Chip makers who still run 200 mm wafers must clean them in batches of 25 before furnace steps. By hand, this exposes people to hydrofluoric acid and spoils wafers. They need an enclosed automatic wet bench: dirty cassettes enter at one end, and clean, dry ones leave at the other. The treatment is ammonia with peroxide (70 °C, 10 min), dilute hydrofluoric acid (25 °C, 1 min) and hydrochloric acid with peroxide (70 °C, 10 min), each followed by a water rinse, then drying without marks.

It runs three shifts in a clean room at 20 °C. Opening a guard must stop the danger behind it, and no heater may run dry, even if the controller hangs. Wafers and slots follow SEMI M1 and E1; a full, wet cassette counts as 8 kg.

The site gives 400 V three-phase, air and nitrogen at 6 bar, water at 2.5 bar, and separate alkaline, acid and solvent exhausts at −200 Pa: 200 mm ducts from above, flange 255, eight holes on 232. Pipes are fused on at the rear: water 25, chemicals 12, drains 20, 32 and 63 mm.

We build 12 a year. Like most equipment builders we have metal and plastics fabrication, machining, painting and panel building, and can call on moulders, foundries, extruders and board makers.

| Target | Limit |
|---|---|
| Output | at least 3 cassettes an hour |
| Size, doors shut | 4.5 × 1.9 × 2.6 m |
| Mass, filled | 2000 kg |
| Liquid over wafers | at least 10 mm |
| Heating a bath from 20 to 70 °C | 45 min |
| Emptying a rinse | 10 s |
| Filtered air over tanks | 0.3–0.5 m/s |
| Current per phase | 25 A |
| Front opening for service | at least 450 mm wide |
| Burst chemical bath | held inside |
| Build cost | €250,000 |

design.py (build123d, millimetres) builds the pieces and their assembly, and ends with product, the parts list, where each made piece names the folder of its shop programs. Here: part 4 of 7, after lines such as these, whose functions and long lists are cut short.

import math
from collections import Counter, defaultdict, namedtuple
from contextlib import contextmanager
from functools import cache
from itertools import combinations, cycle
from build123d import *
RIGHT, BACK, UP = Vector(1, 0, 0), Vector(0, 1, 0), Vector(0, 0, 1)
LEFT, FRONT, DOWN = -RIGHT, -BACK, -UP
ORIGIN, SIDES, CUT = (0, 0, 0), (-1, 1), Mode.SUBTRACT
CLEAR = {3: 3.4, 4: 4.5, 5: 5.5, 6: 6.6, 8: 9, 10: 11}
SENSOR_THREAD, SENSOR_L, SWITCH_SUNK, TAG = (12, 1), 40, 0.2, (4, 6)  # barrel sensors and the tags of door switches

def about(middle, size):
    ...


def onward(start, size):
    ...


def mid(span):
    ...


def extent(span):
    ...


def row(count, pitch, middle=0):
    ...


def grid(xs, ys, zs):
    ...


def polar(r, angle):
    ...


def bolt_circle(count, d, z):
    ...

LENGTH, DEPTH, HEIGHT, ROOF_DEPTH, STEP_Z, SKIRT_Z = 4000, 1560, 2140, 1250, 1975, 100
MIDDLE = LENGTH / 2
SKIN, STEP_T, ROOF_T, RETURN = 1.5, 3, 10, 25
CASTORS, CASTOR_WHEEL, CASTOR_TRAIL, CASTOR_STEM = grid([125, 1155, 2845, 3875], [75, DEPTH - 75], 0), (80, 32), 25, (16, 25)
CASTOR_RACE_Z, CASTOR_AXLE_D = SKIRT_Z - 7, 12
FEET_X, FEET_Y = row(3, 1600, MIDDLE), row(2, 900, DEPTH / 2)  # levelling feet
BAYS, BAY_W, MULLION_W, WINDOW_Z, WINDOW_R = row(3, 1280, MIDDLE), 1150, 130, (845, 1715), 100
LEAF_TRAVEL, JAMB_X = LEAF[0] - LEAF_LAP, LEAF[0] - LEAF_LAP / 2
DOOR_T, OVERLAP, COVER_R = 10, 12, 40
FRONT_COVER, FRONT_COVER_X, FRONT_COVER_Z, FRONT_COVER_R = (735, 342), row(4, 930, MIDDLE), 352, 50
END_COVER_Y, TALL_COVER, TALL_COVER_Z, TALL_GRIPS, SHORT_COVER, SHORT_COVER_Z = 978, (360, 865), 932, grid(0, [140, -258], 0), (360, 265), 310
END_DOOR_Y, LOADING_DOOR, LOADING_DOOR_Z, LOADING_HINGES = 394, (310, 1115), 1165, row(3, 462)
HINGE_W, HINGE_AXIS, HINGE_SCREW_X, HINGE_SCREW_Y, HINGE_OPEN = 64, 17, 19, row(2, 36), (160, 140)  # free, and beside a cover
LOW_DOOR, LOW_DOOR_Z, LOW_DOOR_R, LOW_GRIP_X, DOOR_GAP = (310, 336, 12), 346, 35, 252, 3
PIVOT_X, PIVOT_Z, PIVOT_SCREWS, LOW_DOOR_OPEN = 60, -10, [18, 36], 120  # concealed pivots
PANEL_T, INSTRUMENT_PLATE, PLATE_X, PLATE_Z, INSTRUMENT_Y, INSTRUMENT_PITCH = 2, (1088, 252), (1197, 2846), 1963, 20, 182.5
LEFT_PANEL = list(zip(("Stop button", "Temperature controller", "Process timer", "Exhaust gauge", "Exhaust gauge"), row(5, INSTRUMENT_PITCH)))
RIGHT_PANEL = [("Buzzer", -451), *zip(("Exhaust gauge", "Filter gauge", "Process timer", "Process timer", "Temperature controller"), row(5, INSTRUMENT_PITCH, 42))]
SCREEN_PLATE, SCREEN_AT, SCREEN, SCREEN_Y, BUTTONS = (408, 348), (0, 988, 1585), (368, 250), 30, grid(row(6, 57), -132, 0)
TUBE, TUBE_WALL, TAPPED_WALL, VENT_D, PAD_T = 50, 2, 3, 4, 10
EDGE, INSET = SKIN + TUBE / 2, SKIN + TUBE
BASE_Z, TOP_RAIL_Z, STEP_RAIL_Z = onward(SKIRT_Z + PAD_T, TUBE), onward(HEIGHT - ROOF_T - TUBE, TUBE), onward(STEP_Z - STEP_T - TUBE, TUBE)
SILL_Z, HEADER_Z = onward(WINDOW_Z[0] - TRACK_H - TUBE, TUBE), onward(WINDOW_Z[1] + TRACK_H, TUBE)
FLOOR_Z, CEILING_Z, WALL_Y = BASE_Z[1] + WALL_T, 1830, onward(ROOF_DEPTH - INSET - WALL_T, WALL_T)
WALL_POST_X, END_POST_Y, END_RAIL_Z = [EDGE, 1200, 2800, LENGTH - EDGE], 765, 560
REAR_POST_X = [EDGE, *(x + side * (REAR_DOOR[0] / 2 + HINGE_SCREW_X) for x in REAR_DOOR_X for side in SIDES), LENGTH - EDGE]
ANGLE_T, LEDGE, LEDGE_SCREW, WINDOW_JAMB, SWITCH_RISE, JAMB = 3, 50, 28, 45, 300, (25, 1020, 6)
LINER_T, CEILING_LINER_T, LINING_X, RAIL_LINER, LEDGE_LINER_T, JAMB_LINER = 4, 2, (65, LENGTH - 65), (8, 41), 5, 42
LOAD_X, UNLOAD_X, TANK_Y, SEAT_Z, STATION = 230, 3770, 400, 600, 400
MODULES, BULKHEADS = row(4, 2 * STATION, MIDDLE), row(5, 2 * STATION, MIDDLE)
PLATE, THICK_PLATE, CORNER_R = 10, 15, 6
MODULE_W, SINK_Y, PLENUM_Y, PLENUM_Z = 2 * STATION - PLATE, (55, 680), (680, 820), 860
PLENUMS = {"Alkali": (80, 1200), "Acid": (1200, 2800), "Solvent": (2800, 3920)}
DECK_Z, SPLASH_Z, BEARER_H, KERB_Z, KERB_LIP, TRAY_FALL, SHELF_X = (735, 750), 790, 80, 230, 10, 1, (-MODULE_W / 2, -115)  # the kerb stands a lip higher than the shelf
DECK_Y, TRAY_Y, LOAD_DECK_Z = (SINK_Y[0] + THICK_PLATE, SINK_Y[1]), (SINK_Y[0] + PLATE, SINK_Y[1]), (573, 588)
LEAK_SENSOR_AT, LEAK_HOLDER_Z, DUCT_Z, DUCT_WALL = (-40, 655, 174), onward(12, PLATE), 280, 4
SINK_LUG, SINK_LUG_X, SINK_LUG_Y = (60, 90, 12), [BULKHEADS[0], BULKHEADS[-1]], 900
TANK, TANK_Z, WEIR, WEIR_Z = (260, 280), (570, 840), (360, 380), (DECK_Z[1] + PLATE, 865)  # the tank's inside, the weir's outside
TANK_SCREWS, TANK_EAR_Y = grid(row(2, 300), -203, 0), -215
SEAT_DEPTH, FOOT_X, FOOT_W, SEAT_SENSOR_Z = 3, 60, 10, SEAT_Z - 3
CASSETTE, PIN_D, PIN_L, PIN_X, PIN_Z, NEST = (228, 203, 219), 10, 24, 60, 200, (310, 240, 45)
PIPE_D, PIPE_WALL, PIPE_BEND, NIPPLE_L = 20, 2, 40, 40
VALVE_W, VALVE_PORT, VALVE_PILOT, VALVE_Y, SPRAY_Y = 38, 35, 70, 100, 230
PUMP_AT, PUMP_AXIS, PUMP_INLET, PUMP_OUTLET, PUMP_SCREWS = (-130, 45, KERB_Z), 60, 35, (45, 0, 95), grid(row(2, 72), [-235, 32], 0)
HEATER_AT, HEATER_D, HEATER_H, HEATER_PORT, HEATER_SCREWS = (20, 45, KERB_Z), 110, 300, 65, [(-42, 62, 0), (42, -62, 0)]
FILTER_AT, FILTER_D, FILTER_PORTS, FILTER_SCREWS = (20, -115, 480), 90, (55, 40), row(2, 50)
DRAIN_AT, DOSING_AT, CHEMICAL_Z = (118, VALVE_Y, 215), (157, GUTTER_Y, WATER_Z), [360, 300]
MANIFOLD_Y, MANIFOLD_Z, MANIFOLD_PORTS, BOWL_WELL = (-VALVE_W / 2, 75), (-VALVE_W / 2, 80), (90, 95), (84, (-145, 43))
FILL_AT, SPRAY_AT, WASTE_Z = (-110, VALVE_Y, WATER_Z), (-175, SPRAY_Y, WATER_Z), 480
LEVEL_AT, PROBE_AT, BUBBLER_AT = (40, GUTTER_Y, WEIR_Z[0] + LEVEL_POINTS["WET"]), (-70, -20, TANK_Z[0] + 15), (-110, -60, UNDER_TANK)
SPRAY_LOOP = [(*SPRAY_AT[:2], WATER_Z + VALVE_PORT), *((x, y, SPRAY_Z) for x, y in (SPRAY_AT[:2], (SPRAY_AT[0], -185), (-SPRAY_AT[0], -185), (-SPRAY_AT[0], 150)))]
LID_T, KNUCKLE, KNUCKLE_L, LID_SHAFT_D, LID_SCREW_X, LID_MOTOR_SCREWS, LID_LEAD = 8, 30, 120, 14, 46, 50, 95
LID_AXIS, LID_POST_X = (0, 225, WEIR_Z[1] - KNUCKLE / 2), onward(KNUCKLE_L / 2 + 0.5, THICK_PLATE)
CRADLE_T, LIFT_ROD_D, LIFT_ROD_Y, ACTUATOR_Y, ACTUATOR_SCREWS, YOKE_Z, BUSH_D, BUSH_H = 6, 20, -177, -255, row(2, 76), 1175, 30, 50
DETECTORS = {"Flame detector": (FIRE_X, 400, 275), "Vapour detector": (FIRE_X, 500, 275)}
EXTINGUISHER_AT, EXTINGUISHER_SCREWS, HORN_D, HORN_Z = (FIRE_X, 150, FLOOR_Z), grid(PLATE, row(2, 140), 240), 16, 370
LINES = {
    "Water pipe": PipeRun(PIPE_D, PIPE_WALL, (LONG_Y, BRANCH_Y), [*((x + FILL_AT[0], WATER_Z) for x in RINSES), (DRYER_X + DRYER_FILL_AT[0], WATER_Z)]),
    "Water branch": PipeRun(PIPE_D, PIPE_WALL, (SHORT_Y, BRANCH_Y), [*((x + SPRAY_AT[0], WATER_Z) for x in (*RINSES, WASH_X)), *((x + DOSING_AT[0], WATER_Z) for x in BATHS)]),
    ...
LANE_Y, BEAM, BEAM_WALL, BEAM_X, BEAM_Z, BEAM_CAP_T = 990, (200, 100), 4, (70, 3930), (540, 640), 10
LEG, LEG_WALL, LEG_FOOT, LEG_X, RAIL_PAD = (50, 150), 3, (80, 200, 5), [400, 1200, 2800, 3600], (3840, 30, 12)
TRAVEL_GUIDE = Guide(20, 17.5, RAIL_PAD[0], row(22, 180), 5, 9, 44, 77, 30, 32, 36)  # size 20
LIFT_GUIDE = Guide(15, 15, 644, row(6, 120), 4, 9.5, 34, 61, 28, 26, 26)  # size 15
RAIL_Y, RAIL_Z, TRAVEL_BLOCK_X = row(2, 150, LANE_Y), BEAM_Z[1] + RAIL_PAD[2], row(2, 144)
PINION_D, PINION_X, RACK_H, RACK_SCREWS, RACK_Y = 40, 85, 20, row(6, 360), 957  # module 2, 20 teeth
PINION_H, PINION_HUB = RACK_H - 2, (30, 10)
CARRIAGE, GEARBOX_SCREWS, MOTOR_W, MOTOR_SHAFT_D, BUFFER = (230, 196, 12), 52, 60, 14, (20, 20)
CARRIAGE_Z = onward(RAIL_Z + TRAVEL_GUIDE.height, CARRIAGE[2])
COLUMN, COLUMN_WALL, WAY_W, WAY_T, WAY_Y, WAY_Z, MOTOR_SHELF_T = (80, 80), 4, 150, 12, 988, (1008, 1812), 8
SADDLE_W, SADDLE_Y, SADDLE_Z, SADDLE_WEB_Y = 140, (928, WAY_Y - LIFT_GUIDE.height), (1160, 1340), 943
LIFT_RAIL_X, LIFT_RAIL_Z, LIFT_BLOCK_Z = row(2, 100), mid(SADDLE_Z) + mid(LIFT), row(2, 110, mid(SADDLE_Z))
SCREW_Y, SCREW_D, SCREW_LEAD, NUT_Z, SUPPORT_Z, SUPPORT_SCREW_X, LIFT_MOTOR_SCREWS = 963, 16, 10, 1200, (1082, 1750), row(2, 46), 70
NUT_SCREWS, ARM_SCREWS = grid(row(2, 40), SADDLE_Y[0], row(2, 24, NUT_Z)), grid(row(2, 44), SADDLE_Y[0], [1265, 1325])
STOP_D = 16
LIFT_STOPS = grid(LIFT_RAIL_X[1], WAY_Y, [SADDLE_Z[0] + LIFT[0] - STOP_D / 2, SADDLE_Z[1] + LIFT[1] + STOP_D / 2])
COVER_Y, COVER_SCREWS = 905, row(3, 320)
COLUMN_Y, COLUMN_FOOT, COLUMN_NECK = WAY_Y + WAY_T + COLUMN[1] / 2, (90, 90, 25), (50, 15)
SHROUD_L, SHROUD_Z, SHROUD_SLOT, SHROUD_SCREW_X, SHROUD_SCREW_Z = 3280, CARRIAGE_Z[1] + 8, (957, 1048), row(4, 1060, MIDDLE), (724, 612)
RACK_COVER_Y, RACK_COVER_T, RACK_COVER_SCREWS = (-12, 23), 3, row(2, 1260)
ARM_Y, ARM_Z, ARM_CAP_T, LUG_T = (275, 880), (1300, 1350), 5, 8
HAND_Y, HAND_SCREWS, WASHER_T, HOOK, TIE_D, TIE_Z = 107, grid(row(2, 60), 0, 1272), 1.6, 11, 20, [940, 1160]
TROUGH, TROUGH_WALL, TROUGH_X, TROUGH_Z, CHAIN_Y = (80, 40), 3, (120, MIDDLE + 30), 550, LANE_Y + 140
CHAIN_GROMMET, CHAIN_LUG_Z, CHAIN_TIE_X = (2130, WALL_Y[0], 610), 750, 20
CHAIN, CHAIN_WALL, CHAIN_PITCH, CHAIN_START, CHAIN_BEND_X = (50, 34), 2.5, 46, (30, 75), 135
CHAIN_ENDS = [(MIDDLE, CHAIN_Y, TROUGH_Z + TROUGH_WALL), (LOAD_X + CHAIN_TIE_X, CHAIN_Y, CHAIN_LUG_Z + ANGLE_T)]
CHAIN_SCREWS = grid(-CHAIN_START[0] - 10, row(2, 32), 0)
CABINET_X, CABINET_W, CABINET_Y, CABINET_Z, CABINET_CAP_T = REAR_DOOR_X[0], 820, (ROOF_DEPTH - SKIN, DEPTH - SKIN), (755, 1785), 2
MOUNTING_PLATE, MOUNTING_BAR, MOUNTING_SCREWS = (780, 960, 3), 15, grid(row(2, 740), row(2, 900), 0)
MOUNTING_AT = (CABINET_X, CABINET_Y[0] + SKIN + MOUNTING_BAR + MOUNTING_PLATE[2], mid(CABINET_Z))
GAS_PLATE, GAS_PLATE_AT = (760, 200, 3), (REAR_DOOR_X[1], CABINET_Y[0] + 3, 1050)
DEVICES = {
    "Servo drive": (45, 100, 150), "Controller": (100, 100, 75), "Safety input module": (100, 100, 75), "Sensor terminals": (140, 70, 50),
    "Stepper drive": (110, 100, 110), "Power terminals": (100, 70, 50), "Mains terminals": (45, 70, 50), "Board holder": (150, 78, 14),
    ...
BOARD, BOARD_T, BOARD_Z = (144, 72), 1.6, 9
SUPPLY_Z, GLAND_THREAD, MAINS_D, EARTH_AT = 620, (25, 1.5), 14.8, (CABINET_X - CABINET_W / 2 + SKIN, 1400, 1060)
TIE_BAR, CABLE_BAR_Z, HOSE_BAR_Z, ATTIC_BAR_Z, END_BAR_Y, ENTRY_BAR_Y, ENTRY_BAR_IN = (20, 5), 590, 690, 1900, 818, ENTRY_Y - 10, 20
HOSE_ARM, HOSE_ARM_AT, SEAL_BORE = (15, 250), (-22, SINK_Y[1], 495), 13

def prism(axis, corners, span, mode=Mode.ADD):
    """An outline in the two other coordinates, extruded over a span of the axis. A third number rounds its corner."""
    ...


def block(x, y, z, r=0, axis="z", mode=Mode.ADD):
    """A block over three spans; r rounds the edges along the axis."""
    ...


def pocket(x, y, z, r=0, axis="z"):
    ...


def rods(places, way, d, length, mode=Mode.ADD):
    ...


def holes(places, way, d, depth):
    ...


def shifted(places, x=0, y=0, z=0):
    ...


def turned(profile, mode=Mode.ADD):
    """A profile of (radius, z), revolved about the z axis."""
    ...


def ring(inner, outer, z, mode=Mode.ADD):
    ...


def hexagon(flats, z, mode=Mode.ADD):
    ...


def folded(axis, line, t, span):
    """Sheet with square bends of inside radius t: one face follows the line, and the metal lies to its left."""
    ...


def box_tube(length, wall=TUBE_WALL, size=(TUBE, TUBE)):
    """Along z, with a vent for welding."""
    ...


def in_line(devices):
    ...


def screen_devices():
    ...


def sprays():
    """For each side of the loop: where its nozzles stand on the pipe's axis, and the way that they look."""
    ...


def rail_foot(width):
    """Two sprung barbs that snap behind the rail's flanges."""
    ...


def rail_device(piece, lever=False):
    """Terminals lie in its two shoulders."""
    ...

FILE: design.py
def make_board_holder():
    with BuildPart() as p:
        width, height, depth = DEVICES["Board holder"]
        block(width, height, (0, depth))
        pocket(BOARD[0] + 0.4, BOARD[1] - 1, (3, depth))
        pocket(BOARD[0] + 0.4, BOARD[1] + 0.4, onward(BOARD_Z, BOARD_T + 0.2))
        rail_foot(width)
    return p.part


def make_interlock_board():
    with BuildPart() as p:
        block(*BOARD, (0, BOARD_T))
    return p.part


def make_air_regulator():
    with BuildPart() as p:
        rail_device("Air regulator")
        rods((0, 0, 80), UP, 40, 35)
    return p.part


def make_nitrogen_regulator():
    with BuildPart() as p:
        rail_device("Nitrogen regulator")
        rods((0, 0, 80), UP, 44, 40)
    return p.part


def make_valve_island():
    with BuildPart() as p:
        rail_device("Valve island")
    return p.part


def make_nitrogen_valve_block():
    with BuildPart() as p:
        rail_device("Nitrogen valve block")
    return p.part


# ---------------------------------------------------------------- transfer robot; what rides has its x = 0 at the middle of the carriage


def make_beam_leg():
    with BuildPart() as p:
        box_tube(BEAM_Z[0] - FLOOR_Z - LEG_FOOT[2], LEG_WALL, LEG)
    return p.part


def make_leg_foot():
    """Spreads a beam leg's load along the floor bearer under it."""
    with BuildPart() as p:
        block(*LEG_FOOT[:2], (0, LEG_FOOT[2]), 8)
        holes(BACK * (SINK_LUG_Y - LANE_Y), UP, 5, LEG_FOOT[2])
    return p.part


def make_robot_beam():
    with BuildPart() as p:
        box_tube(extent(BEAM_X), BEAM_WALL, BEAM)
        holes(grid(BEAM[0] / 2, SHROUD_SCREW_Z[1] - mid(BEAM_Z), [x - BEAM_X[0] for x in SHROUD_SCREW_X]), LEFT, 5, BEAM_WALL)
    return p.part


def pad(screws):
    block(RAIL_PAD[0], RAIL_PAD[1], (0, RAIL_PAD[2]))
    holes(grid(screws, 0, 0), UP, 5, RAIL_PAD[2])


def rack_middles():
    return row(2, RAIL_PAD[0] / 2)


def make_rail_pad():
    with BuildPart() as p:
        pad(TRAVEL_GUIDE.screws)
    return p.part


def make_rack_pad():
    with BuildPart() as p:
        pad([middle + x for middle in rack_middles() for x in RACK_SCREWS])
    return p.part

def make_beam_end_stop():
    with BuildPart() as p:
        block(BEAM_CAP_T, BEAM[0], (BEAM_Z[0], CARRIAGE_Z[1] + 12), 8, "x")
        holes((-BEAM_CAP_T / 2, 0, mid(CARRIAGE_Z) - 4), RIGHT, 8, BEAM_CAP_T)
    return p.part


def make_buffer():
    with BuildPart() as p:
        rods(ORIGIN, UP, *BUFFER)
        rods(ORIGIN, DOWN, 8, 10)
    return p.part


def rail_section(guide, play=0):
    half, top = guide.rail_w / 2 + play, guide.rail_h + play
    side = [(half, 0), (half, guide.rail_h - 10), (half - 2, guide.rail_h - 8), (half - 2, guide.rail_h - 6), (half, guide.rail_h - 4), (half, top)]
    return [*side, *((-y, z) for y, z in side[::-1])]


def guide_rail(guide):
    prism("x", rail_section(guide), guide.length)
    holes(grid(guide.screws, 0, 0), UP, CLEAR[guide.screw] + 0.3, guide.seat)
    holes(grid(guide.screws, 0, guide.seat), UP, 2 * guide.screw - 0.4, guide.rail_h)


def block_screws(guide):
    return grid(row(2, guide.along), row(2, guide.across), guide.height)


def guide_block(guide):
    block(guide.block_l, guide.block_w, (4.5, guide.height), 2, "x")
    prism("x", rail_section(guide, 0.03), guide.block_l, CUT)
    holes(block_screws(guide), DOWN, guide.screw, 8)


def make_travel_rail():
    with BuildPart() as p:
        guide_rail(TRAVEL_GUIDE)
    return p.part


def make_travel_block():
    with BuildPart() as p:
        guide_block(TRAVEL_GUIDE)
    return p.part


def make_lift_rail():
    with BuildPart() as p:
        guide_rail(LIFT_GUIDE)
    return p.part


def make_lift_block():
    with BuildPart() as p:
        guide_block(LIFT_GUIDE)
    return p.part


def make_rack():
    with BuildPart() as p:
        block(RAIL_PAD[0] / 2, (-9, LANE_Y - PINION_D / 2 - RACK_Y - 0.5), (0, RACK_H))
        holes(grid(RACK_SCREWS, 0, 0), UP, 6, RACK_H)
        holes(grid(RACK_SCREWS, 0, RACK_H), DOWN, 10, 8)
        holes(grid(RACK_COVER_SCREWS, 0, RACK_H), DOWN, 4, 8)
    return p.part


def make_rack_cover():
    """Reaches out over the teeth; the pinion runs under it."""
    with BuildPart() as p:
        block(SHROUD_L, RACK_COVER_Y, (0, RACK_COVER_T))
        holes(rack_cover_screws(), DOWN, 5, RACK_COVER_T)
    return p.part


def rack_cover_screws():
    return grid([middle + x for middle in rack_middles() for x in RACK_COVER_SCREWS], 0, RACK_COVER_T)


def make_front_rail_shroud():
    """The two shrouds roof the rails along the wet section. The carriage runs under them, its column and motor in the slot between."""
    with BuildPart() as p:
        y, z = PLENUM_Y[1], SHROUD_SCREW_Z[0]
        folded("x", [(y, z + 14), (y, SHROUD_Z), (SHROUD_SLOT[0], SHROUD_Z)], LINER_T, about(MIDDLE, SHROUD_L))
        holes(grid(SHROUD_SCREW_X, y, z), BACK, CLEAR[6], LINER_T)
    return p.part


def make_rear_rail_shroud():
    with BuildPart() as p:
        y, z = LANE_Y + BEAM[0] / 2, SHROUD_SCREW_Z[1]
        folded("x", [(SHROUD_SLOT[1], SHROUD_Z), (y, SHROUD_Z), (y, z - 14)], LINER_T, about(MIDDLE, SHROUD_L))
        holes(grid(SHROUD_SCREW_X, y, z), BACK, CLEAR[6], LINER_T)
    return p.part


def keyed_shaft(z, key, mode=Mode.ADD, play=0):
    rods((0, 0, z[0]), UP, MOTOR_SHAFT_D + play, extent(z), mode)
    block((0, MOTOR_SHAFT_D / 2 + 2), 5, key, mode=mode)


def make_pinion():
    """It slides on its keyed shaft, and a set screw in the hub bears on the key."""
    with BuildPart() as p:
        z = (-PINION_HUB[1], PINION_H)
        rods(ORIGIN, UP, PINION_D, PINION_H)
        rods(ORIGIN, DOWN, *PINION_HUB)
        keyed_shaft(z, z, CUT, 0.02)
        holes(pinion_screw(), LEFT, 5, 8)
    return p.part


def pinion_screw():
    return PINION_HUB[0] / 2, 0, -PINION_HUB[1] / 2


def make_travel_motor():
    with BuildPart() as p:
        rods(ORIGIN, UP, MOTOR_W - 1, 70)
        rods(ORIGIN, DOWN, 40, 3)
        block(MOTOR_W, MOTOR_W, (70, 225), 6)
        holes((0, 0, -3), UP, MOTOR_SHAFT_D + 0.05, 33)
        holes(bolt_circle(4, GEARBOX_SCREWS, 0), UP, 5, 11)
    return p.part


def make_travel_motor_shaft():
    with BuildPart() as p:
        end = RAIL_Z + 1 - PINION_HUB[1] - CARRIAGE_Z[1]
        keyed_shaft((end, 30), onward(end, PINION_HUB[1] + PINION_H))
    return p.part


def carriage_screws():
    return [(x + u, y + v, CARRIAGE_Z[1]) for x in TRAVEL_BLOCK_X for y in RAIL_Y for u, v, _ in block_screws(TRAVEL_GUIDE)]


def make_carriage_plate():
    with BuildPart() as p:
        block(CARRIAGE[0], about(LANE_Y, CARRIAGE[1]), CARRIAGE_Z, 5)
        holes(carriage_screws(), DOWN, CLEAR[5], CARRIAGE[2])
        holes(carriage_screws(), DOWN, 10, 2)
        holes(shifted(bolt_circle(4, GEARBOX_SCREWS, CARRIAGE_Z[1]), PINION_X, LANE_Y), DOWN, CLEAR[5], CARRIAGE[2])
        holes((PINION_X, LANE_Y, CARRIAGE_Z[1]), DOWN, 40.1, CARRIAGE[2])
    return p.part


def make_column_foot():
    """The rear shroud reaches into its step."""
    with BuildPart() as p:
        width, depth, height = COLUMN_FOOT
        block(width, depth, (0, height))
        pocket(width, (COLUMN_NECK[0] - depth / 2, depth / 2), (0, COLUMN_NECK[1]))
    return p.part


def make_column():
    with BuildPart() as p:
        box_tube(WAY_Z[1] - CARRIAGE_Z[1] - COLUMN_FOOT[2], COLUMN_WALL, COLUMN)
    return p.part


def make_way_plate():
    with BuildPart() as p:
        block(WAY_W, (0, WAY_T), (SUPPORT_Z[0] - 17, WAY_Z[1]))
        holes(grid(LIFT_RAIL_X, 0, [LIFT_RAIL_Z + z for z in LIFT_GUIDE.screws]), BACK, 4, WAY_T)
        holes(grid(SUPPORT_SCREW_X, 0, SUPPORT_Z), BACK, 6, WAY_T)
        holes(shifted(LIFT_STOPS, y=-WAY_Y), BACK, 8, WAY_T)
        for side in SIDES:
            holes(grid(side * WAY_W / 2, WAY_T / 2, [mid(WAY_Z) + z for z in COVER_SCREWS]), LEFT * side, 4, 10)
    return p.part


def make_motor_shelf():
    with BuildPart() as p:
        block(WAY_W, (COVER_Y, WAY_Y + WAY_T), (-MOTOR_SHELF_T, 0))
        holes((0, SCREW_Y, 0), DOWN, 50.1, MOTOR_SHELF_T)
        holes(shifted(bolt_circle(4, LIFT_MOTOR_SCREWS, 0), y=SCREW_Y), DOWN, CLEAR[5], MOTOR_SHELF_T)
    return p.part


def make_column_cap():
    with BuildPart() as p:
        block(WAY_W + 2 * SKIN, (COVER_Y, WAY_Y + WAY_T + COLUMN[1] + 5), (0, ANGLE_T), 3)
    return p.part


def make_column_cover():
    """Two of them leave a slot for the arm's neck."""
    with BuildPart() as p:
        x = WAY_W / 2 + SKIN
        folded("z", [(8, COVER_Y), (x, COVER_Y), (x, WAY_Y + WAY_T + 2)], SKIN, extent(WAY_Z) - 2)
        holes(grid(x, WAY_Y + WAY_T / 2, COVER_SCREWS), LEFT, CLEAR[4], SKIN)
    return p.part


def make_lift_stop():
    with BuildPart() as p:
        rods(ORIGIN, UP, STOP_D, 45)
        rods(ORIGIN, DOWN, 8, 10)
        hexagon(5, (41, 45), CUT)
    return p.part


def make_lift_motor():
    with BuildPart() as p:
        block(MOTOR_W, MOTOR_W, (-155, 0), 4)
        rods(ORIGIN, UP, 50, 3)
        holes((0, 0, 3), DOWN, MOTOR_SHAFT_D + 0.05, 33)
        holes(bolt_circle(4, LIFT_MOTOR_SCREWS, 0), DOWN, 5, 11)
    return p.part


def make_lift_motor_shaft():
    with BuildPart() as p:
        keyed_shaft((-30, 30), (12, 30))
    return p.part


def make_coupling():
    with BuildPart() as p:
        rods(ORIGIN, UP, 32, 40)
        keyed_shaft((0, 19), (0, 19), CUT)
        holes(ORIGIN, UP, 10, 40)
        pocket((0, 6.2), 3, (19, 40))
    return p.part


def make_ball_screw():
    with BuildPart() as p:
        low, high, end = SUPPORT_Z[0] + 12, SUPPORT_Z[1] - 13, WAY_Z[0] + 26
        turned([(0, end), (5, end), (5, end + 20), (6, end + 20), (6, low), (SCREW_D / 2, low), (SCREW_D / 2, high), (6, high), (6, high + 22), (0, high + 22)])
        block((0, 6.2), 3, onward(end, 16))
    return p.part


def make_ball_nut():
    with BuildPart() as p:
        block(52, 2 * (SCREW_Y - SADDLE_WEB_Y), about(NUT_Z, 40))
        block(48, 38, (NUT_Z - 30, NUT_Z - 20), 14)
        holes((0, 0, NUT_Z - 30), UP, SCREW_D + 0.1, 50)
        holes(shifted(NUT_SCREWS, y=SADDLE_WEB_Y - SADDLE_Y[0] - SCREW_Y), BACK, 5, 12)
    return p.part


def make_screw_support():
    with BuildPart() as p:
        back = WAY_Y - SCREW_Y
        block(60, (-7, back), 24)
        block(34, (-18, 0), 24)
        holes((0, 0, -12), UP, 12.04, 24)
        holes(grid(SUPPORT_SCREW_X, back, 0), FRONT, CLEAR[6], back + 7)
    return p.part


def saddle_screws():
    return [(x + v, SADDLE_Y[0], z + u) for x in LIFT_RAIL_X for z in LIFT_BLOCK_Z for u, v, _ in block_screws(LIFT_GUIDE)]


def make_saddle():
    with BuildPart() as p:
        block(SADDLE_W, SADDLE_Y, SADDLE_Z)
        pocket(64, (SADDLE_WEB_Y, SADDLE_Y[1]), SADDLE_Z)
        holes(saddle_screws(), BACK, CLEAR[4], extent(SADDLE_Y))
        holes(saddle_screws(), BACK, 8, 8)
        holes(NUT_SCREWS, BACK, CLEAR[5], SADDLE_WEB_Y - SADDLE_Y[0])
        holes(ARM_SCREWS, BACK, 6, SADDLE_WEB_Y - SADDLE_Y[0])
    return p.part


def make_arm_flange():
    with BuildPart() as p:
        block(64, (SADDLE_Y[0] - LUG_T, SADDLE_Y[0]), (ARM_Z[0] - TUBE, ARM_Z[1]), 4, "y")
        holes(ARM_SCREWS, FRONT, CLEAR[6], LUG_T)
    return p.part


def make_arm_neck():
    with BuildPart() as p:
        front, back = ARM_Y[1] + ARM_CAP_T, SADDLE_Y[0] - LUG_T
        prism("x", [(front, ARM_Z[0] + 2), (back, ARM_Z[0] - 40), (back, ARM_Z[1] - 2), (front, ARM_Z[1] - 2)], PAD_T)
    return p.part


def make_arm_cap():
    with BuildPart() as p:
        block(TUBE, TUBE, (0, ARM_CAP_T), 2 * TUBE_WALL)
    return p.part


def make_arm_tube():
    with BuildPart() as p:
        box_tube(extent(ARM_Y))
    return p.part


def make_arm_lug():
    with BuildPart() as p:
        block(84, (HAND_Y - CRADLE_T, HAND_Y), (ARM_Z[0] - 45, ARM_Z[0]), 4, "y")
        holes(shifted(HAND_SCREWS, y=HAND_Y), FRONT, 6, CRADLE_T)
    return p.part


def make_hand_plate():
    """Two hooks that open toward +x: it comes down beside the cassette's pins, steps under them and lifts."""
    with BuildPart() as p:
        apex = SEAT_Z + PIN_Z - PIN_D / math.sqrt(2)
        top, crotch, outline = ARM_Z[0] - 2, apex + 110, []
        for x in row(2, 2 * PIN_X):
            outline += [(x - 32, apex - 14, 8), (x + HOOK + 2, apex - 14, 8), (x + HOOK + 2, apex + HOOK), (x + HOOK, apex + HOOK), (x, apex, 3.5), (x - HOOK - 1, apex + HOOK + 1, 4)]
            outline += [(x - HOOK - 1, crotch, 10), (-x - 32, crotch, 10)] if x < 0 else [(x - HOOK - 1, top, 4)]
        prism("y", [*outline, (HOOK + 1 - PIN_X, top, 4), (-PIN_X - 32, crotch + 30, 20)], PLATE)
        holes(shifted(HAND_SCREWS, y=-PLATE / 2), BACK, CLEAR[6], PLATE)
    return p.part


def make_hand_tie():
    with BuildPart() as p:
        rods(ORIGIN, UP, TIE_D, 2 * HAND_Y)
    return p.part


def chain_seat(x, y):
    """A bridge for a cable tie, and the holes for an end bracket."""
    for side in SIDES:
        pocket(about(x, 12), about(y + side * 12, 4), (0, ANGLE_T))
    holes(shifted(CHAIN_SCREWS, x, y), UP, 4, ANGLE_T)


def make_chain_trough():
    with BuildPart() as p:
        half = TROUGH[0] / 2
        folded("x", [(-half, TROUGH[1]), (-half, 0), (half, 0)], TROUGH_WALL, TROUGH_X)
        chain_seat(MIDDLE, 0)
    return p.part


def make_chain_lug():
    """Takes the moving end of the energy chain."""
    with BuildPart() as p:
        block((-35, 35), (WAY_Y + WAY_T + COLUMN[1], CHAIN_Y + CHAIN[0] / 2), (0, ANGLE_T))
        chain_seat(CHAIN_TIE_X, CHAIN_Y)
    return p.part


def make_energy_chain():
    with BuildPart() as p:
        (fixed, _, low), (moving, _, high) = shifted(CHAIN_ENDS[:1], -CHAIN_START[0]) + shifted(CHAIN_ENDS[1:], -CHAIN_START[1], z=SKIN)
        width, height = CHAIN
        for inset, mode in ((0, Mode.ADD), (CHAIN_WALL, CUT)):
            floor, roof, bend = low + inset, high + height - inset, (high - low) / 2
            outer, inner, gap = bend + height / 2 - inset, bend - height / 2 + inset, height - 2 * inset
            outside = [(fixed, floor), *((CHAIN_BEND_X - outer, z, outer - 1) for z in (floor, roof)), (moving, roof)]
            inside = [(moving, roof - gap), *((CHAIN_BEND_X - inner, z, inner - 1) for z in (roof - gap, floor + gap)), (fixed, floor + gap)]
            prism("y", outside + inside, about(CHAIN_Y, width - 2 * inset), mode)
        pocket((fixed - 20, fixed), about(CHAIN_Y, width - 2 * CHAIN_WALL), (low + CHAIN_WALL, low + height))
        holes(shifted(CHAIN_SCREWS, *CHAIN_ENDS[0]), UP, CLEAR[4], CHAIN_WALL)
        with Locations(*grid(list(range(CHAIN_BEND_X + CHAIN_PITCH, round(fixed) - CHAIN_PITCH, CHAIN_PITCH)), CHAIN_Y, low + height / 2)):
            Box(CHAIN_PITCH - 16, width - 2 * CHAIN_WALL, height, mode=CUT)
    return p.part


def make_chain_bracket():
    with BuildPart() as p:
        block((-CHAIN_START[1] - 12, -CHAIN_START[0]), CHAIN[0], (0, SKIN), 3)
        holes(CHAIN_SCREWS, UP, CLEAR[4], SKIN)
    return p.part


# ---------------------------------------------------------------- screws


def shank(d, length):
    return [(0, -length), (0.38 * d, -length), (d / 2, 0.12 * d - length), (d / 2, 0)]


def cap_screw(d, length):
    """ISO 4762."""
    head, key = {4: (7, 3), 5: (8.5, 4), 6: (10, 5), 8: (13, 6)}[d]
    with BuildPart() as p:
        turned([*shank(d, length), (head / 2, 0), (head / 2, 0.9 * d), (0.45 * head, d), (0, d)])
        hexagon(key, (0.45 * d, d), CUT)
    return p.part


def button_screw(d, length):
    """ISO 7380."""
    r, height, key = 0.95 * d, 0.55 * d, {4: 2.5, 5: 3}[d]
    with BuildPart() as p:
        turned([*shank(d, length), (r, 0), (r, 0.15 * height), (0.9 * r, 0.4 * height), (0.4 * r, height), (0, height)])
        hexagon(key, (0.3 * height, height), CUT)
    return p.part


def make_hexagon_screw_m5x35():
    with BuildPart() as p:
        turned([*shank(5, 35), (0, 0)])
        hexagon(8, (0, 3.5))
    return p.part


def make_washer_m6():
    with BuildPart() as p:
        ring(6.4, 12, (0, WASHER_T))
    return p.part


def make_set_screw_m5x6():
    with BuildPart() as p:
        turned([*shank(5, 6), (0, 0)])
        hexagon(2.5, (-2, 0), CUT)
    return p.part


def make_button_screw_m4x8():
    return button_screw(4, 8)


def make_button_screw_m4x16():
    return button_screw(4, 16)


def make_button_screw_m5x8():
    return button_screw(5, 8)


def make_button_screw_m5x12():
    return button_screw(5, 12)


def make_button_screw_m5x16():
    return button_screw(5, 16)


def make_button_screw_m5x25():
    return button_screw(5, 25)


def make_cap_screw_m4x10():
    return cap_screw(4, 10)


def make_cap_screw_m4x12():
    return cap_screw(4, 12)


def make_cap_screw_m4x20():
    return cap_screw(4, 20)


def make_cap_screw_m4x30():
    return cap_screw(4, 30)


def make_cap_screw_m5x16():
    return cap_screw(5, 16)


def make_cap_screw_m5x20():
    return cap_screw(5, 20)


def make_cap_screw_m5x25():
    return cap_screw(5, 25)


def make_cap_screw_m5x30():
    return cap_screw(5, 30)


def make_cap_screw_m6x16():
    return cap_screw(6, 16)


def make_cap_screw_m6x20():
    return cap_screw(6, 20)


def make_cap_screw_m6x40():
    return cap_screw(6, 40)


def make_cap_screw_m8x20():
    return cap_screw(8, 20)


def make_alloy_screw_m6x20():
    return cap_screw(6, 20)


def make_plastic_screw_m6x20():
    return cap_screw(6, 20)


def make_plastic_screw_m6x25():
    return cap_screw(6, 25)


def make_plastic_screw_m6x30():
    return cap_screw(6, 30)


# ---------------------------------------------------------------- placing copies

PLACES, BOXES, TAGS, BODIES = defaultdict(list), {}, {}, {"frame": []}
JOINS, JOINTS, STOPS, DRIVES, COUPLES, ORDER = [], [], [], [], [], []
FRAMES, OPEN_BODIES, OPEN_STEPS = [Location()], ["frame"], [ORDER]


@cache
def shape(piece):
    return globals()["make_" + piece.lower().replace(" ", "_")]()


@cache
def corners(piece):
    box = shape(piece).bounding_box()
    return grid(*zip(box.min, box.max))


def copies(piece):
    return [place * shape(piece) for place in PLACES[piece]]


def named(piece):
    return [f"{piece}-{k + 1}" for k in range(len(PLACES[piece]))]


def point(at):
    """From the frame in force to the machine's."""
    return [round(v, 3) + 0 for v in (FRAMES[-1] * Pos(at)).position]


def heading(way):
    return [round(v, 5) + 0 for v in ((FRAMES[-1] * Pos(way)).position - FRAMES[-1].position).normalized()]


@contextmanager
def pushed(stack, item):
    stack.append(item)
    yield item
    stack.pop()


def frame(at=ORIGIN, z=UP, x=RIGHT):
    return pushed(FRAMES, FRAMES[-1] * Plane(at, x, z).location)


def wall(at, out):
    return frame(at, out, UP.cross(out))


def station(x):
    return frame((x, TANK_Y, 0))


def moves(way):
    """One move or several, from the copy's place outward."""
    way = way if isinstance(way, list) else [way]
    if len(way) > 1:
        return {"path": [[round(v * move.length, 3) for v in heading(move)] for move in way]}
    return {"from": heading(way[0]), "travel": round(way[0].length, 1)}


@contextmanager
def group(name, way, **words):
    """What is put inside is built aside, and goes in as one."""
    with pushed(OPEN_STEPS, []) as steps:
        yield
    OPEN_STEPS[-1] += [{"group": name, "steps": steps}, {"put": [f"@{name}"], **moves(way), **words}]


def touching(copy, pieces):
    def meets(other):
        gaps = sorted(max(a[0], b[0]) - min(a[1], b[1]) for a, b in zip(BOXES[copy], BOXES[other]))
        return gaps[2] < 0.25 and gaps[1] < -0.9

    return [other for piece in pieces.split(", ") for other in named(piece) if other != copy and meets(other)]


def put(piece, at=ORIGIN, z=UP, x=RIGHT, way=None, **joins):
    """Places a copy, or one at each place of a list. With a way it is a step of the order; without, it goes in with the
    step before. A join such as weld="Post, Long rail" is made to each copy of those pieces that it lies against."""
    steps = OPEN_STEPS[-1]
    if way is not None or not steps:
        steps.append({"put": [], **(moves(way) if steps else {})})
    for place in at if isinstance(at, list) else [at]:
        PLACES[piece].append(location := FRAMES[-1] * Plane(place, x, z).location)
        copy = named(piece)[-1]
        BOXES[copy] = [(min(values), max(values)) for values in zip(*((location * Pos(corner)).position for corner in corners(piece)))]
        BODIES[OPEN_BODIES[-1]].append(copy)
        steps[-1]["put"].append(copy)
        JOINS.extend([other, copy, kind] for kind, pieces in joins.items() for other in touching(copy, pieces))
    return copy


def insert(piece, at, out, *further, **joins):
    """A round piece whose z axis points out, the way that it comes from; further moves lead on to the open."""
    heights = [z for _, _, z in corners(piece)]
    return put(piece, at, out, BACK if abs(out.X) > 0.5 else RIGHT, [out * (5 - min(*heights, 0)), *further], **joins)


def sensor(piece, at, looks, *further):
    return put(piece, at, looks, BACK if abs(looks.X) > 0.5 else RIGHT, [looks * -(SENSOR_L - 12), *further])


def body(name):
    BODIES.setdefault(name, [])
    return pushed(OPEN_BODIES, name)


def joint(name, kind, at, axis, span=None, **words):
    """Opens the body of that name, which moves on the one that is open now."""
    JOINTS.append({"name": name, "type": kind, "on": OPEN_BODIES[-1], "moves": name, "at": point(at), "axis": heading(axis), **({"range": list(span)} if span else {}), **words})
    return body(name)


def joint_of(name):
    return next(each for each in JOINTS if each["name"] == name)


def stop(name, end, moving, fixed):
    STOPS.append({"joint": name, "at": joint_of(name)["range"][end], "between": [moving, fixed]})


def drive(name, case, output, rated, peak, speed, brake=False):
    DRIVES.append({"joint": name, "by": [case, output], "rated": rated, "peak": peak, "speed": speed, "brake": brake})


# ---------------------------------------------------------------- the order of assembly

HOIST, TO_OPENING = UP * HEIGHT, Vector(30, 0, -35)
PLENUM_FRONTS, PLENUM_BACKS = (", ".join(f"{name} plenum {side}" for name in PLENUMS) for side in ("front", "back"))


def weld_frame():
    """TIG welds; the skins are stitched on from inside."""
    rear, partition, sides = DEPTH - EDGE, ROOF_DEPTH - EDGE, [EDGE, LENGTH - EDGE]
    put("Long rail", (SKIN, EDGE, mid(BASE_Z)), RIGHT, BACK)
    put("Floor bearer", grid([*sides, *BULKHEADS], INSET, mid(BASE_Z)), BACK, DOWN, UP * 60, weld="Long rail")
    put("Rear rail", (SKIN, rear, mid(BASE_Z)), RIGHT, DOWN, BACK * 60, weld="Floor bearer")
    for x, y, _ in CASTORS:
        bearer = min(*sides, *BULKHEADS, key=lambda each: abs(each - x))
        across, along = math.copysign(1, DEPTH / 2 - y), math.copysign(1, x - bearer)
        put("Castor pad", (x, y, SKIRT_Z + PAD_T / 2), UP * across * along, RIGHT * along, DOWN * 20, weld="Long rail, Rear rail, Floor bearer")
    put("Foot pad", grid(FEET_X, FEET_Y, SKIRT_Z), way=DOWN * 20, weld="Floor bearer")
    put("Post", [*grid(sides, [EDGE, END_POST_Y], BASE_Z[1]), *grid(WALL_POST_X, partition, BASE_Z[1])], UP, BACK, UP * 60, weld="Long rail, Floor bearer")
    put("Floor sheet", (0, 0, BASE_Z[1]), way=HOIST, weld="Floor bearer")
    put("Back wall", way=HOIST, weld="Post, Floor sheet")
    put("Rear post", grid(REAR_POST_X, rear, BASE_Z[1]), way=BACK * 60, weld="Rear rail")
    put("Sill post", grid([mid(pair) for pair in zip(FRONT_COVER_X, FRONT_COVER_X[1:])], EDGE, BASE_Z[1]), way=FRONT * 60, weld="Long rail")
    put("Window rail", (INSET, EDGE, mid(SILL_Z)), RIGHT, BACK, FRONT * 60, weld="Post, Sill post")
    put("Window rail", (LENGTH - INSET, EDGE, mid(HEADER_Z)), LEFT, BACK, FRONT * 60, weld="Post")
    for bay in BAYS:
        put("Left window jamb", (bay - JAMB_X, 2 * SKIN, HEADER_Z[0]), DOWN, LEFT, FRONT * 60, weld="Window rail")
        put("Window jamb", (bay + JAMB_X, 2 * SKIN, SILL_Z[1]), weld="Window rail")
    put("Header post", grid(row(3, 1500, MIDDLE), EDGE, HEADER_Z[1]), way=FRONT * 60, weld="Window rail")
    put("End rail", grid(sides, INSET, END_RAIL_Z), BACK, DOWN, HOIST, weld="Post")
    put("Roof rail", (SKIN, EDGE, mid(TOP_RAIL_Z)), RIGHT, DOWN, UP * 60, weld="Post, Header post")
    put("Roof rail", (LENGTH - SKIN, partition, mid(TOP_RAIL_Z)), LEFT, DOWN, weld="Post")
    put("Cross member", grid(sides, INSET, mid(TOP_RAIL_Z)), BACK, DOWN, UP * 60, weld="Roof rail")
    put("Long rail", (SKIN, partition + TUBE, mid(STEP_RAIL_Z)), RIGHT, DOWN, UP * 220, weld="Post")
    put("Rear rail", (SKIN, rear, mid(STEP_RAIL_Z)), RIGHT, DOWN, UP * 60, weld="Rear post")
    put("Rear cross member", grid(sides, partition + 1.5 * TUBE, mid(STEP_RAIL_Z)), BACK, DOWN, UP * 60, weld="Long rail, Rear rail")

    put("Leg foot", grid(LEG_X, LANE_Y, FLOOR_Z), way=HOIST, weld="Floor sheet")
    put("Beam leg", grid(LEG_X, LANE_Y, FLOOR_Z + LEG_FOOT[2]), way=HOIST, weld="Leg foot")
    with group("beam", HOIST):
        put("Robot beam", (BEAM_X[0], LANE_Y, mid(BEAM_Z)), RIGHT, BACK, weld="Beam leg")
        put("Rack pad", (MIDDLE, RACK_Y, BEAM_Z[1]), way=UP * 20, weld="Robot beam")
        put("Rail pad", grid(MIDDLE, RAIL_Y, BEAM_Z[1]), way=UP * 20, weld="Robot beam")
        put("Chain trough", (0, CHAIN_Y, TROUGH_Z), way=BACK * 20, weld="Robot beam")
        put("Beam end stop", grid(row(2, extent(BEAM_X) + BEAM_CAP_T, MIDDLE), LANE_Y, 0), way=UP * 180, weld="Robot beam")
    for x, out in END_WALLS:
        put("End ledge", (x - out.X * SKIN, 0, CEILING_Z - ANGLE_T / 2), DOWN * out.X, -out, out * -100, weld="Post")
        put("End tie bar", (x - out.X * INSET, END_BAR_Y, 0), UP, -out, out * 60, weld="Floor bearer, End ledge")
    put("Ceiling ledge", (INSET, INSET, CEILING_Z), RIGHT, DOWN, UP * 400, weld="Window rail, Header post")
    put("Ceiling ledge", (LENGTH - INSET, WALL_Y[0], CEILING_Z), LEFT, DOWN, UP * 400, weld="Back wall")
    with group("cabinet", BACK * 320):
        put("Cabinet box", (CABINET_X, 0, 0), weld="Rear post")
        with wall(MOUNTING_AT, BACK):
            put("Mounting bar", shifted(MOUNTING_SCREWS, z=-MOUNTING_PLATE[2]), way=UP * 320, weld="Cabinet box")
        put("Cabinet floor", UP * (CABINET_Z[0] - CABINET_CAP_T), way=DOWN * 20, weld="Cabinet box")
        put("Cabinet roof", UP * CABINET_Z[1], way=UP * 20, weld="Cabinet box")
        put("Floor tie comb", (0, ENTRY_BAR_Y, CABINET_Z[0] + ENTRY_BAR_IN), way=BACK * 320, weld="Cabinet floor")
        put("Roof tie comb", (0, ENTRY_BAR_Y, CABINET_Z[1] - ENTRY_BAR_IN), weld="Cabinet roof")
        insert("Earth stud", EARTH_AT, RIGHT, weld="Cabinet box")
    with wall(GAS_PLATE_AT, BACK):
        put("Gas plate", way=UP * 20, weld="Post")
    put("Tie bar", grid(MIDDLE, CABINET_Y[0], [CABLE_BAR_Z, HOSE_BAR_Z, ATTIC_BAR_Z]), way=BACK * 20, weld="Post")
    put("Tie bar", (MIDDLE, INSET, ATTIC_BAR_Z), way=BACK * 20, weld="Post, Header post")

    put("Mullion", grid([mid(pair) for pair in zip(BAYS, BAYS[1:])], SKIN, SILL_Z[1]), way=FRONT * 60, weld="Window jamb, Left window jamb")
    put("Front skin", way=FRONT * 60, weld="Long rail, Roof rail, Post, Window rail, Sill post")
    put("Loading end skin", way=LEFT * 60, weld="Post, Floor bearer, Cross member, End rail, Rear post")
    put("Unloading end skin", (LENGTH, 0, 0), way=RIGHT * 60, weld="Post, Floor bearer, Cross member, End rail, Rear post")
    put("Step skin", (0, 0, STEP_Z), way=UP * 200, weld="Long rail, Rear rail")
    put("Step riser", way=UP * 200, weld="Roof rail, Step skin")
    for x, out in END_WALLS:
        weld_door_seats(x, out)
    for piece, at, out, _ in PANELS:
        with wall(at, out):
            put(piece, way=UP * 20, weld="Front skin, Loading end skin")
    for n, place in enumerate(CASTORS, 1):
        with frame(place):
            fit_castor(n)
    put("Levelling foot", grid(FEET_X, FEET_Y, 0), way=DOWN * 40)


def fit_castor(n):
    axle = (-CASTOR_TRAIL, 0, CASTOR_WHEEL[0] / 2)
    put("Castor stem", way=DOWN * 40)
    with joint(f"swivel {n}", "hinge", UP * CASTOR_RACE_Z, UP):
        put("Castor fork")
        with joint(f"wheel {n}", "hinge", axle, BACK):
            put("Castor wheel", axle)


END_WALLS, END_SKINS = [(0, LEFT), (LENGTH, RIGHT)], "Loading end skin, Unloading end skin"
END_COVERS = [("Tall cover", TALL_COVER, TALL_COVER_Z, TALL_GRIPS), ("Short cover", SHORT_COVER, SHORT_COVER_Z, [ORIGIN])]
PANELS = [  # the plates are welded to the edges of their openings from inside, and painted in place
    ("Left instrument plate", (PLATE_X[0], 0, PLATE_Z), FRONT, in_line(LEFT_PANEL)),
    ("Right instrument plate", (PLATE_X[1], 0, PLATE_Z), FRONT, in_line(RIGHT_PANEL)),
    ("Screen plate", SCREEN_AT, LEFT, screen_devices()),
]


def leaf(side, width):
    """The frame of one leaf of a pair, from its outer edge toward the middle."""
    return frame((side * width, 0, 0), UP, LEFT * side)


def weld_door_seats(x, out):
    def striker(edge, piece="Striker"):
        put(piece, (0, edge, -SKIN), UP, RIGHT * math.copysign(1, edge), [DOWN * 20, FRONT * edge / 2, DOWN * 80, LEFT * out.X * 250], weld=END_SKINS)

    with wall((x, END_DOOR_Y, LOADING_DOOR_Z), out):
        put("Hinge jamb", grid(row(2, 2 * (LOADING_DOOR[0] + HINGE_SCREW_X)), 0, -SKIN), way=[DOWN * 80, RIGHT * out.X * 100], weld=END_SKINS)
        striker(LOADING_DOOR[1] / 2 - OVERLAP, "Lock plate")
    with wall((x, END_DOOR_Y, LOW_DOOR_Z), out):
        striker(LOW_DOOR[1] / 2 + DOOR_GAP)
    for _, size, z, _ in END_COVERS:
        with wall((x, END_COVER_Y, z), out):
            for side in SIDES:
                striker(side * (size[1] / 2 - OVERLAP))


def hang_low_doors():
    for x, out in END_WALLS:
        for side in SIDES:
            with wall((x, END_DOOR_Y, LOW_DOOR_Z), out), leaf(side, LOW_DOOR[0]):
                name = f"low door {len(PLACES['Low door']) + 1}"
                for end in SIDES:
                    base = put("Pivot base", (PIVOT_X, end * LOW_DOOR[1] / 2, 0), UP, RIGHT * end, DOWN * 80, weld=END_SKINS)
                    with body(name):
                        pivot = put("Pivot leaf", (PIVOT_X, end * (LOW_DOOR[1] / 2 - 10), 0))
                with joint(name, "hinge", (PIVOT_X, 0, PIVOT_Z), FRONT, (0, LOW_DOOR_OPEN), holds_by=[base, pivot]):
                    door = put("Low door", (0, 0, -SKIN), way=UP * 30)
                    insert("Cap screw M4x12", grid([PIVOT_X + u for u in PIVOT_SCREWS], row(2, LOW_DOOR[1] - 20), -SKIN - 5), DOWN, DOWN * 80)
                    put("Recessed grip", (LOW_GRIP_X, 0, LOW_DOOR[2] - SKIN), UP, BACK, UP * 30, snap="Low door")
                stop(name, 0, door, *touching(door, "Striker"))

def weld_sink():
    """Hot-gas welds. It is lowered through the open roof, pushed forward under the window, and screwed down."""
    with group("sink", [BACK * (LEDGE + 2), HOIST]):
        put("Plenum foot", (MIDDLE, mid(PLENUM_Y), FLOOR_Z))
        for name in PLENUMS:
            put(f"{name} plenum front", way=FRONT * 20, weld="Plenum foot, Alkali plenum front, Acid plenum front")
        baffles = [PLENUMS["Alkali"][0] + PLATE / 2, *PLENUMS["Acid"], PLENUMS["Solvent"][1] - PLATE / 2]
        put("Plenum baffle", grid(baffles, mid(PLENUM_Y), FLOOR_Z + PLATE), way=BACK * 140, weld=f"Plenum foot, {PLENUM_FRONTS}")
        for name in PLENUMS:
            put(f"{name} plenum back", way=BACK * 20, weld="Plenum foot, Plenum baffle")
        put("Plenum top", (MIDDLE, mid(PLENUM_Y), PLENUM_Z), way=UP * 20, weld=f"{PLENUM_FRONTS}, {PLENUM_BACKS}")
        put("Bulkhead", grid(BULKHEADS[:-1], 0, 0), way=FRONT * 20, weld=PLENUM_FRONTS)
        put("Dryer bulkhead", RIGHT * BULKHEADS[-1], weld=PLENUM_FRONTS)
        bulkheads = "Bulkhead, Dryer bulkhead"
        walls, (run, rise) = f"{bulkheads}, {PLENUM_FRONTS}", polar(1, TRAY_FALL)
        for x in MODULES:
            with frame((x, 0, 0)):
                put("Leak tray", (0, TRAY_Y[1], FLOOR_Z + PLATE), Vector(0, rise, run), way=HOIST, weld=walls)
                put("Kerb", way=FRONT * 20, weld=f"{bulkheads}, Leak tray")
                put("Leak sensor holder", LEAK_SENSOR_AT, way=HOIST, weld=PLENUM_FRONTS)
                put("Hose arm", HOSE_ARM_AT, way=HOIST, weld=PLENUM_FRONTS)
                put("Shelf rib", way=HOIST, weld=f"Kerb, {PLENUM_FRONTS}")
                put("Alcohol shelf" if x == MODULES[-1] else "Pump shelf", way=HOIST, weld=f"Shelf rib, Kerb, {walls}")
                if x != MODULES[-1]:
                    put("Filter stand", Vector(FILTER_AT) + (-STATION / 2 - FILTER_D / 2, TANK_Y, 0), way=HOIST, weld="Pump shelf")
                put("Fascia", way=FRONT * 20, weld=bulkheads)
                put("Tank bearer", way=HOIST, weld=f"Fascia, {PLENUM_FRONTS}")
                put("Dryer deck" if x == MODULES[-1] else "Perforated deck", (0, TANK_Y, 0), way=HOIST, weld=f"Fascia, Tank bearer, {walls}")
        put("Load deck", grid([LOAD_X, UNLOAD_X], 0, 0), way=HOIST, weld=walls)
        put("Deck leg", grid([LOAD_X - 135, UNLOAD_X + 135], SINK_Y[0] + 20, FLOOR_Z), way=DOWN * 20, weld="Load deck")
        put("Apron liner", grid([LOAD_X, UNLOAD_X], 0, 0), way=FRONT * 20, weld=f"Load deck, {bulkheads}")
        put("Cassette seat", grid([LOAD_X, UNLOAD_X], TANK_Y, 0), way=HOIST, weld="Load deck")
        sensor("Cassette sensor", grid([LOAD_X + FOOT_X, UNLOAD_X + FOOT_X], TANK_Y, SEAT_SENSOR_Z), UP)
        sensor("Leak sensor", [Vector(LEAK_SENSOR_AT) + RIGHT * x for x in MODULES], DOWN, UP * (30 + KERB_LIP))
        for piece, place in DETECTORS.items():
            insert(piece, place, RIGHT)
        put("Extinguisher", EXTINGUISHER_AT, way=[RIGHT * 30, FRONT * 200])
        insert("Plastic screw M6x20", shifted(EXTINGUISHER_SCREWS, *EXTINGUISHER_AT), RIGHT)
        lay("Water branch", "Valve")
        lay("Water pipe", "Valve")
    lay("Cable sleeve", PLENUM_FRONTS, FRONT, TO_OPENING)
    insert("Sleeve seal", [(x, PLENUM_Y[0], z) for x, z in LINES["Cable sleeve"].places], FRONT, FRONT * 200, TO_OPENING, press="Cable sleeve")
    for x, (_, out) in zip(SINK_LUG_X, END_WALLS):
        with frame((x, 0, FLOOR_Z + LEG_FOOT[2])):
            put("Sink lug", way=[UP * 60, out * 100, BACK * 40], weld=PLENUM_BACKS)
            insert("Button screw M5x16", (0, SINK_LUG_Y, SINK_LUG[2]), UP, UP * 40)


def both_sides(piece, out, **joins):
    for side in SIDES:
        put(piece, x=RIGHT * side, way=out * side * 60, **joins)


def weld_tank(floor, seat, collar, weir):
    put(floor)
    put("Tank wall", way=UP * 20, weld=floor)
    put(seat, way=UP * 260, weld="Tank wall")
    put(collar, way=UP * 100, weld="Tank wall")
    put(weir, way=UP * 100, weld=collar)


def screw_down(places):
    insert("Plastic screw M6x25", shifted(places, z=WEIR_Z[0]), UP)


def fit_lid(piece):
    name = f"lid {len(PLACES['Lid motor']) + 1}"
    with frame(LID_AXIS):
        put("Lid motor post", LEFT * LID_POST_X[0], LEFT, FRONT, HOIST, weld="Perforated deck, Dryer deck")
        with joint(name, "hinge", ORIGIN, LEFT, (0, 90)):
            with group(name, HOIST):
                put(piece)
                put("Lid knuckle", way=DOWN * 20, weld=piece)
                put("Lid pin", RIGHT * LID_POST_X[1], RIGHT, BACK, RIGHT * 45)
        put("Lid bearing post", RIGHT * LID_POST_X[0], RIGHT, BACK, [RIGHT * 20, HOIST], weld="Perforated deck, Dryer deck")
        with frame(LEFT * LID_POST_X[1], LEFT, FRONT):
            motor = put("Lid motor", way=UP * 45)
            with body(name):
                shaft = put("Lid motor shaft")
            insert("Cap screw M4x20", bolt_circle(4, LID_MOTOR_SCREWS, 6), UP, UP * 100)
        with body(name):
            insert("Hexagon screw M5x35", grid(row(2, 2 * LID_SCREW_X), 0, KNUCKLE / 2 + LID_T), UP)
    drive(name, motor, shaft, 8, 12, 45, True)


def fit_bath(n):
    """Weir, pump, flow switch, heater, filter, tank floor, flow plate, and over the rim back to the weir."""
    put("Pump", PUMP_AT, way=[UP * 300, Vector(60, 60, 0), HOIST])
    insert("Plastic screw M6x20", shifted(shifted(PUMP_SCREWS, *PUMP_AT), z=8), UP, RIGHT * 120)
    put("Heater", HEATER_AT, way=HOIST)
    insert("Plastic screw M6x20", shifted(shifted(HEATER_SCREWS, *HEATER_AT), z=8), UP)
    put("Flow switch", Vector(PUMP_AT) + PUMP_OUTLET, RIGHT, BACK, [BACK * 70, HOIST], weld="Pump, Heater")
    with frame(FILTER_AT):
        put("Filter", way=[BACK * 15, HOIST])
        insert("Plastic screw M6x25", grid(-FILTER_D / 2 - THICK_PLATE, FILTER_SCREWS, 0), LEFT)
        put("Pipe nipple", BACK * FILTER_PORTS[0], BACK, way=HOIST, weld="Filter, Heater")
        put("Pipe nipple", UP * FILTER_PORTS[1], way=HOIST, weld="Filter")
    with group(f"bath {n}", HOIST):
        weld_tank("Bath floor", "Flow plate", "Bath gutter", "Bath weir")
        put("Vortex plate", way=UP * 110, weld="Bath weir")
        JOINS.append([f"Bath floor-{n}", named("Pipe nipple")[-1], "weld"])
        put("Drain riser", Vector(DRAIN_AT) + UP * MANIFOLD_PORTS[1], way=DOWN * 20, weld="Bath floor")
        put("Drain manifold", DRAIN_AT, way=DOWN * 20, weld="Drain riser")
        put("Overflow pipe", way=BACK * 20, weld="Bath weir, Drain manifold")
        put("Dosing riser", Vector(DOSING_AT) + UP * VALVE_PORT, way=DOWN * 200, weld="Bath gutter")
        put("Suction pipe", way=DOWN * 200, weld="Bath gutter, Pump")
        sensor("Level sensor", LEVEL_AT, UP, DOWN * 80)
        sensor("Temperature probe", PROBE_AT, UP)
    screw_down(TANK_SCREWS)
    put("Dosing valve", DOSING_AT, way=RIGHT * 60, weld="Dosing riser, Water branch")
    fit_lid("Bath lid")


def fit_sprays(*further):
    with group(f"sprays {len(PLACES['Spray loop']) + 1}", HOIST):
        put("Spray loop", weld="Weir")
        put("Pipe cap", SPRAY_LOOP[-1], BACK, way=BACK * 20, weld="Spray loop")
        for places, way in sprays():
            put("Spray nozzle", shifted(places, *(way * PIPE_D / 2)), way, BACK, way * 20, weld="Spray loop")
    put("Valve", SPRAY_AT, way=[DOWN * 60, *further], weld="Spray loop, Water branch")
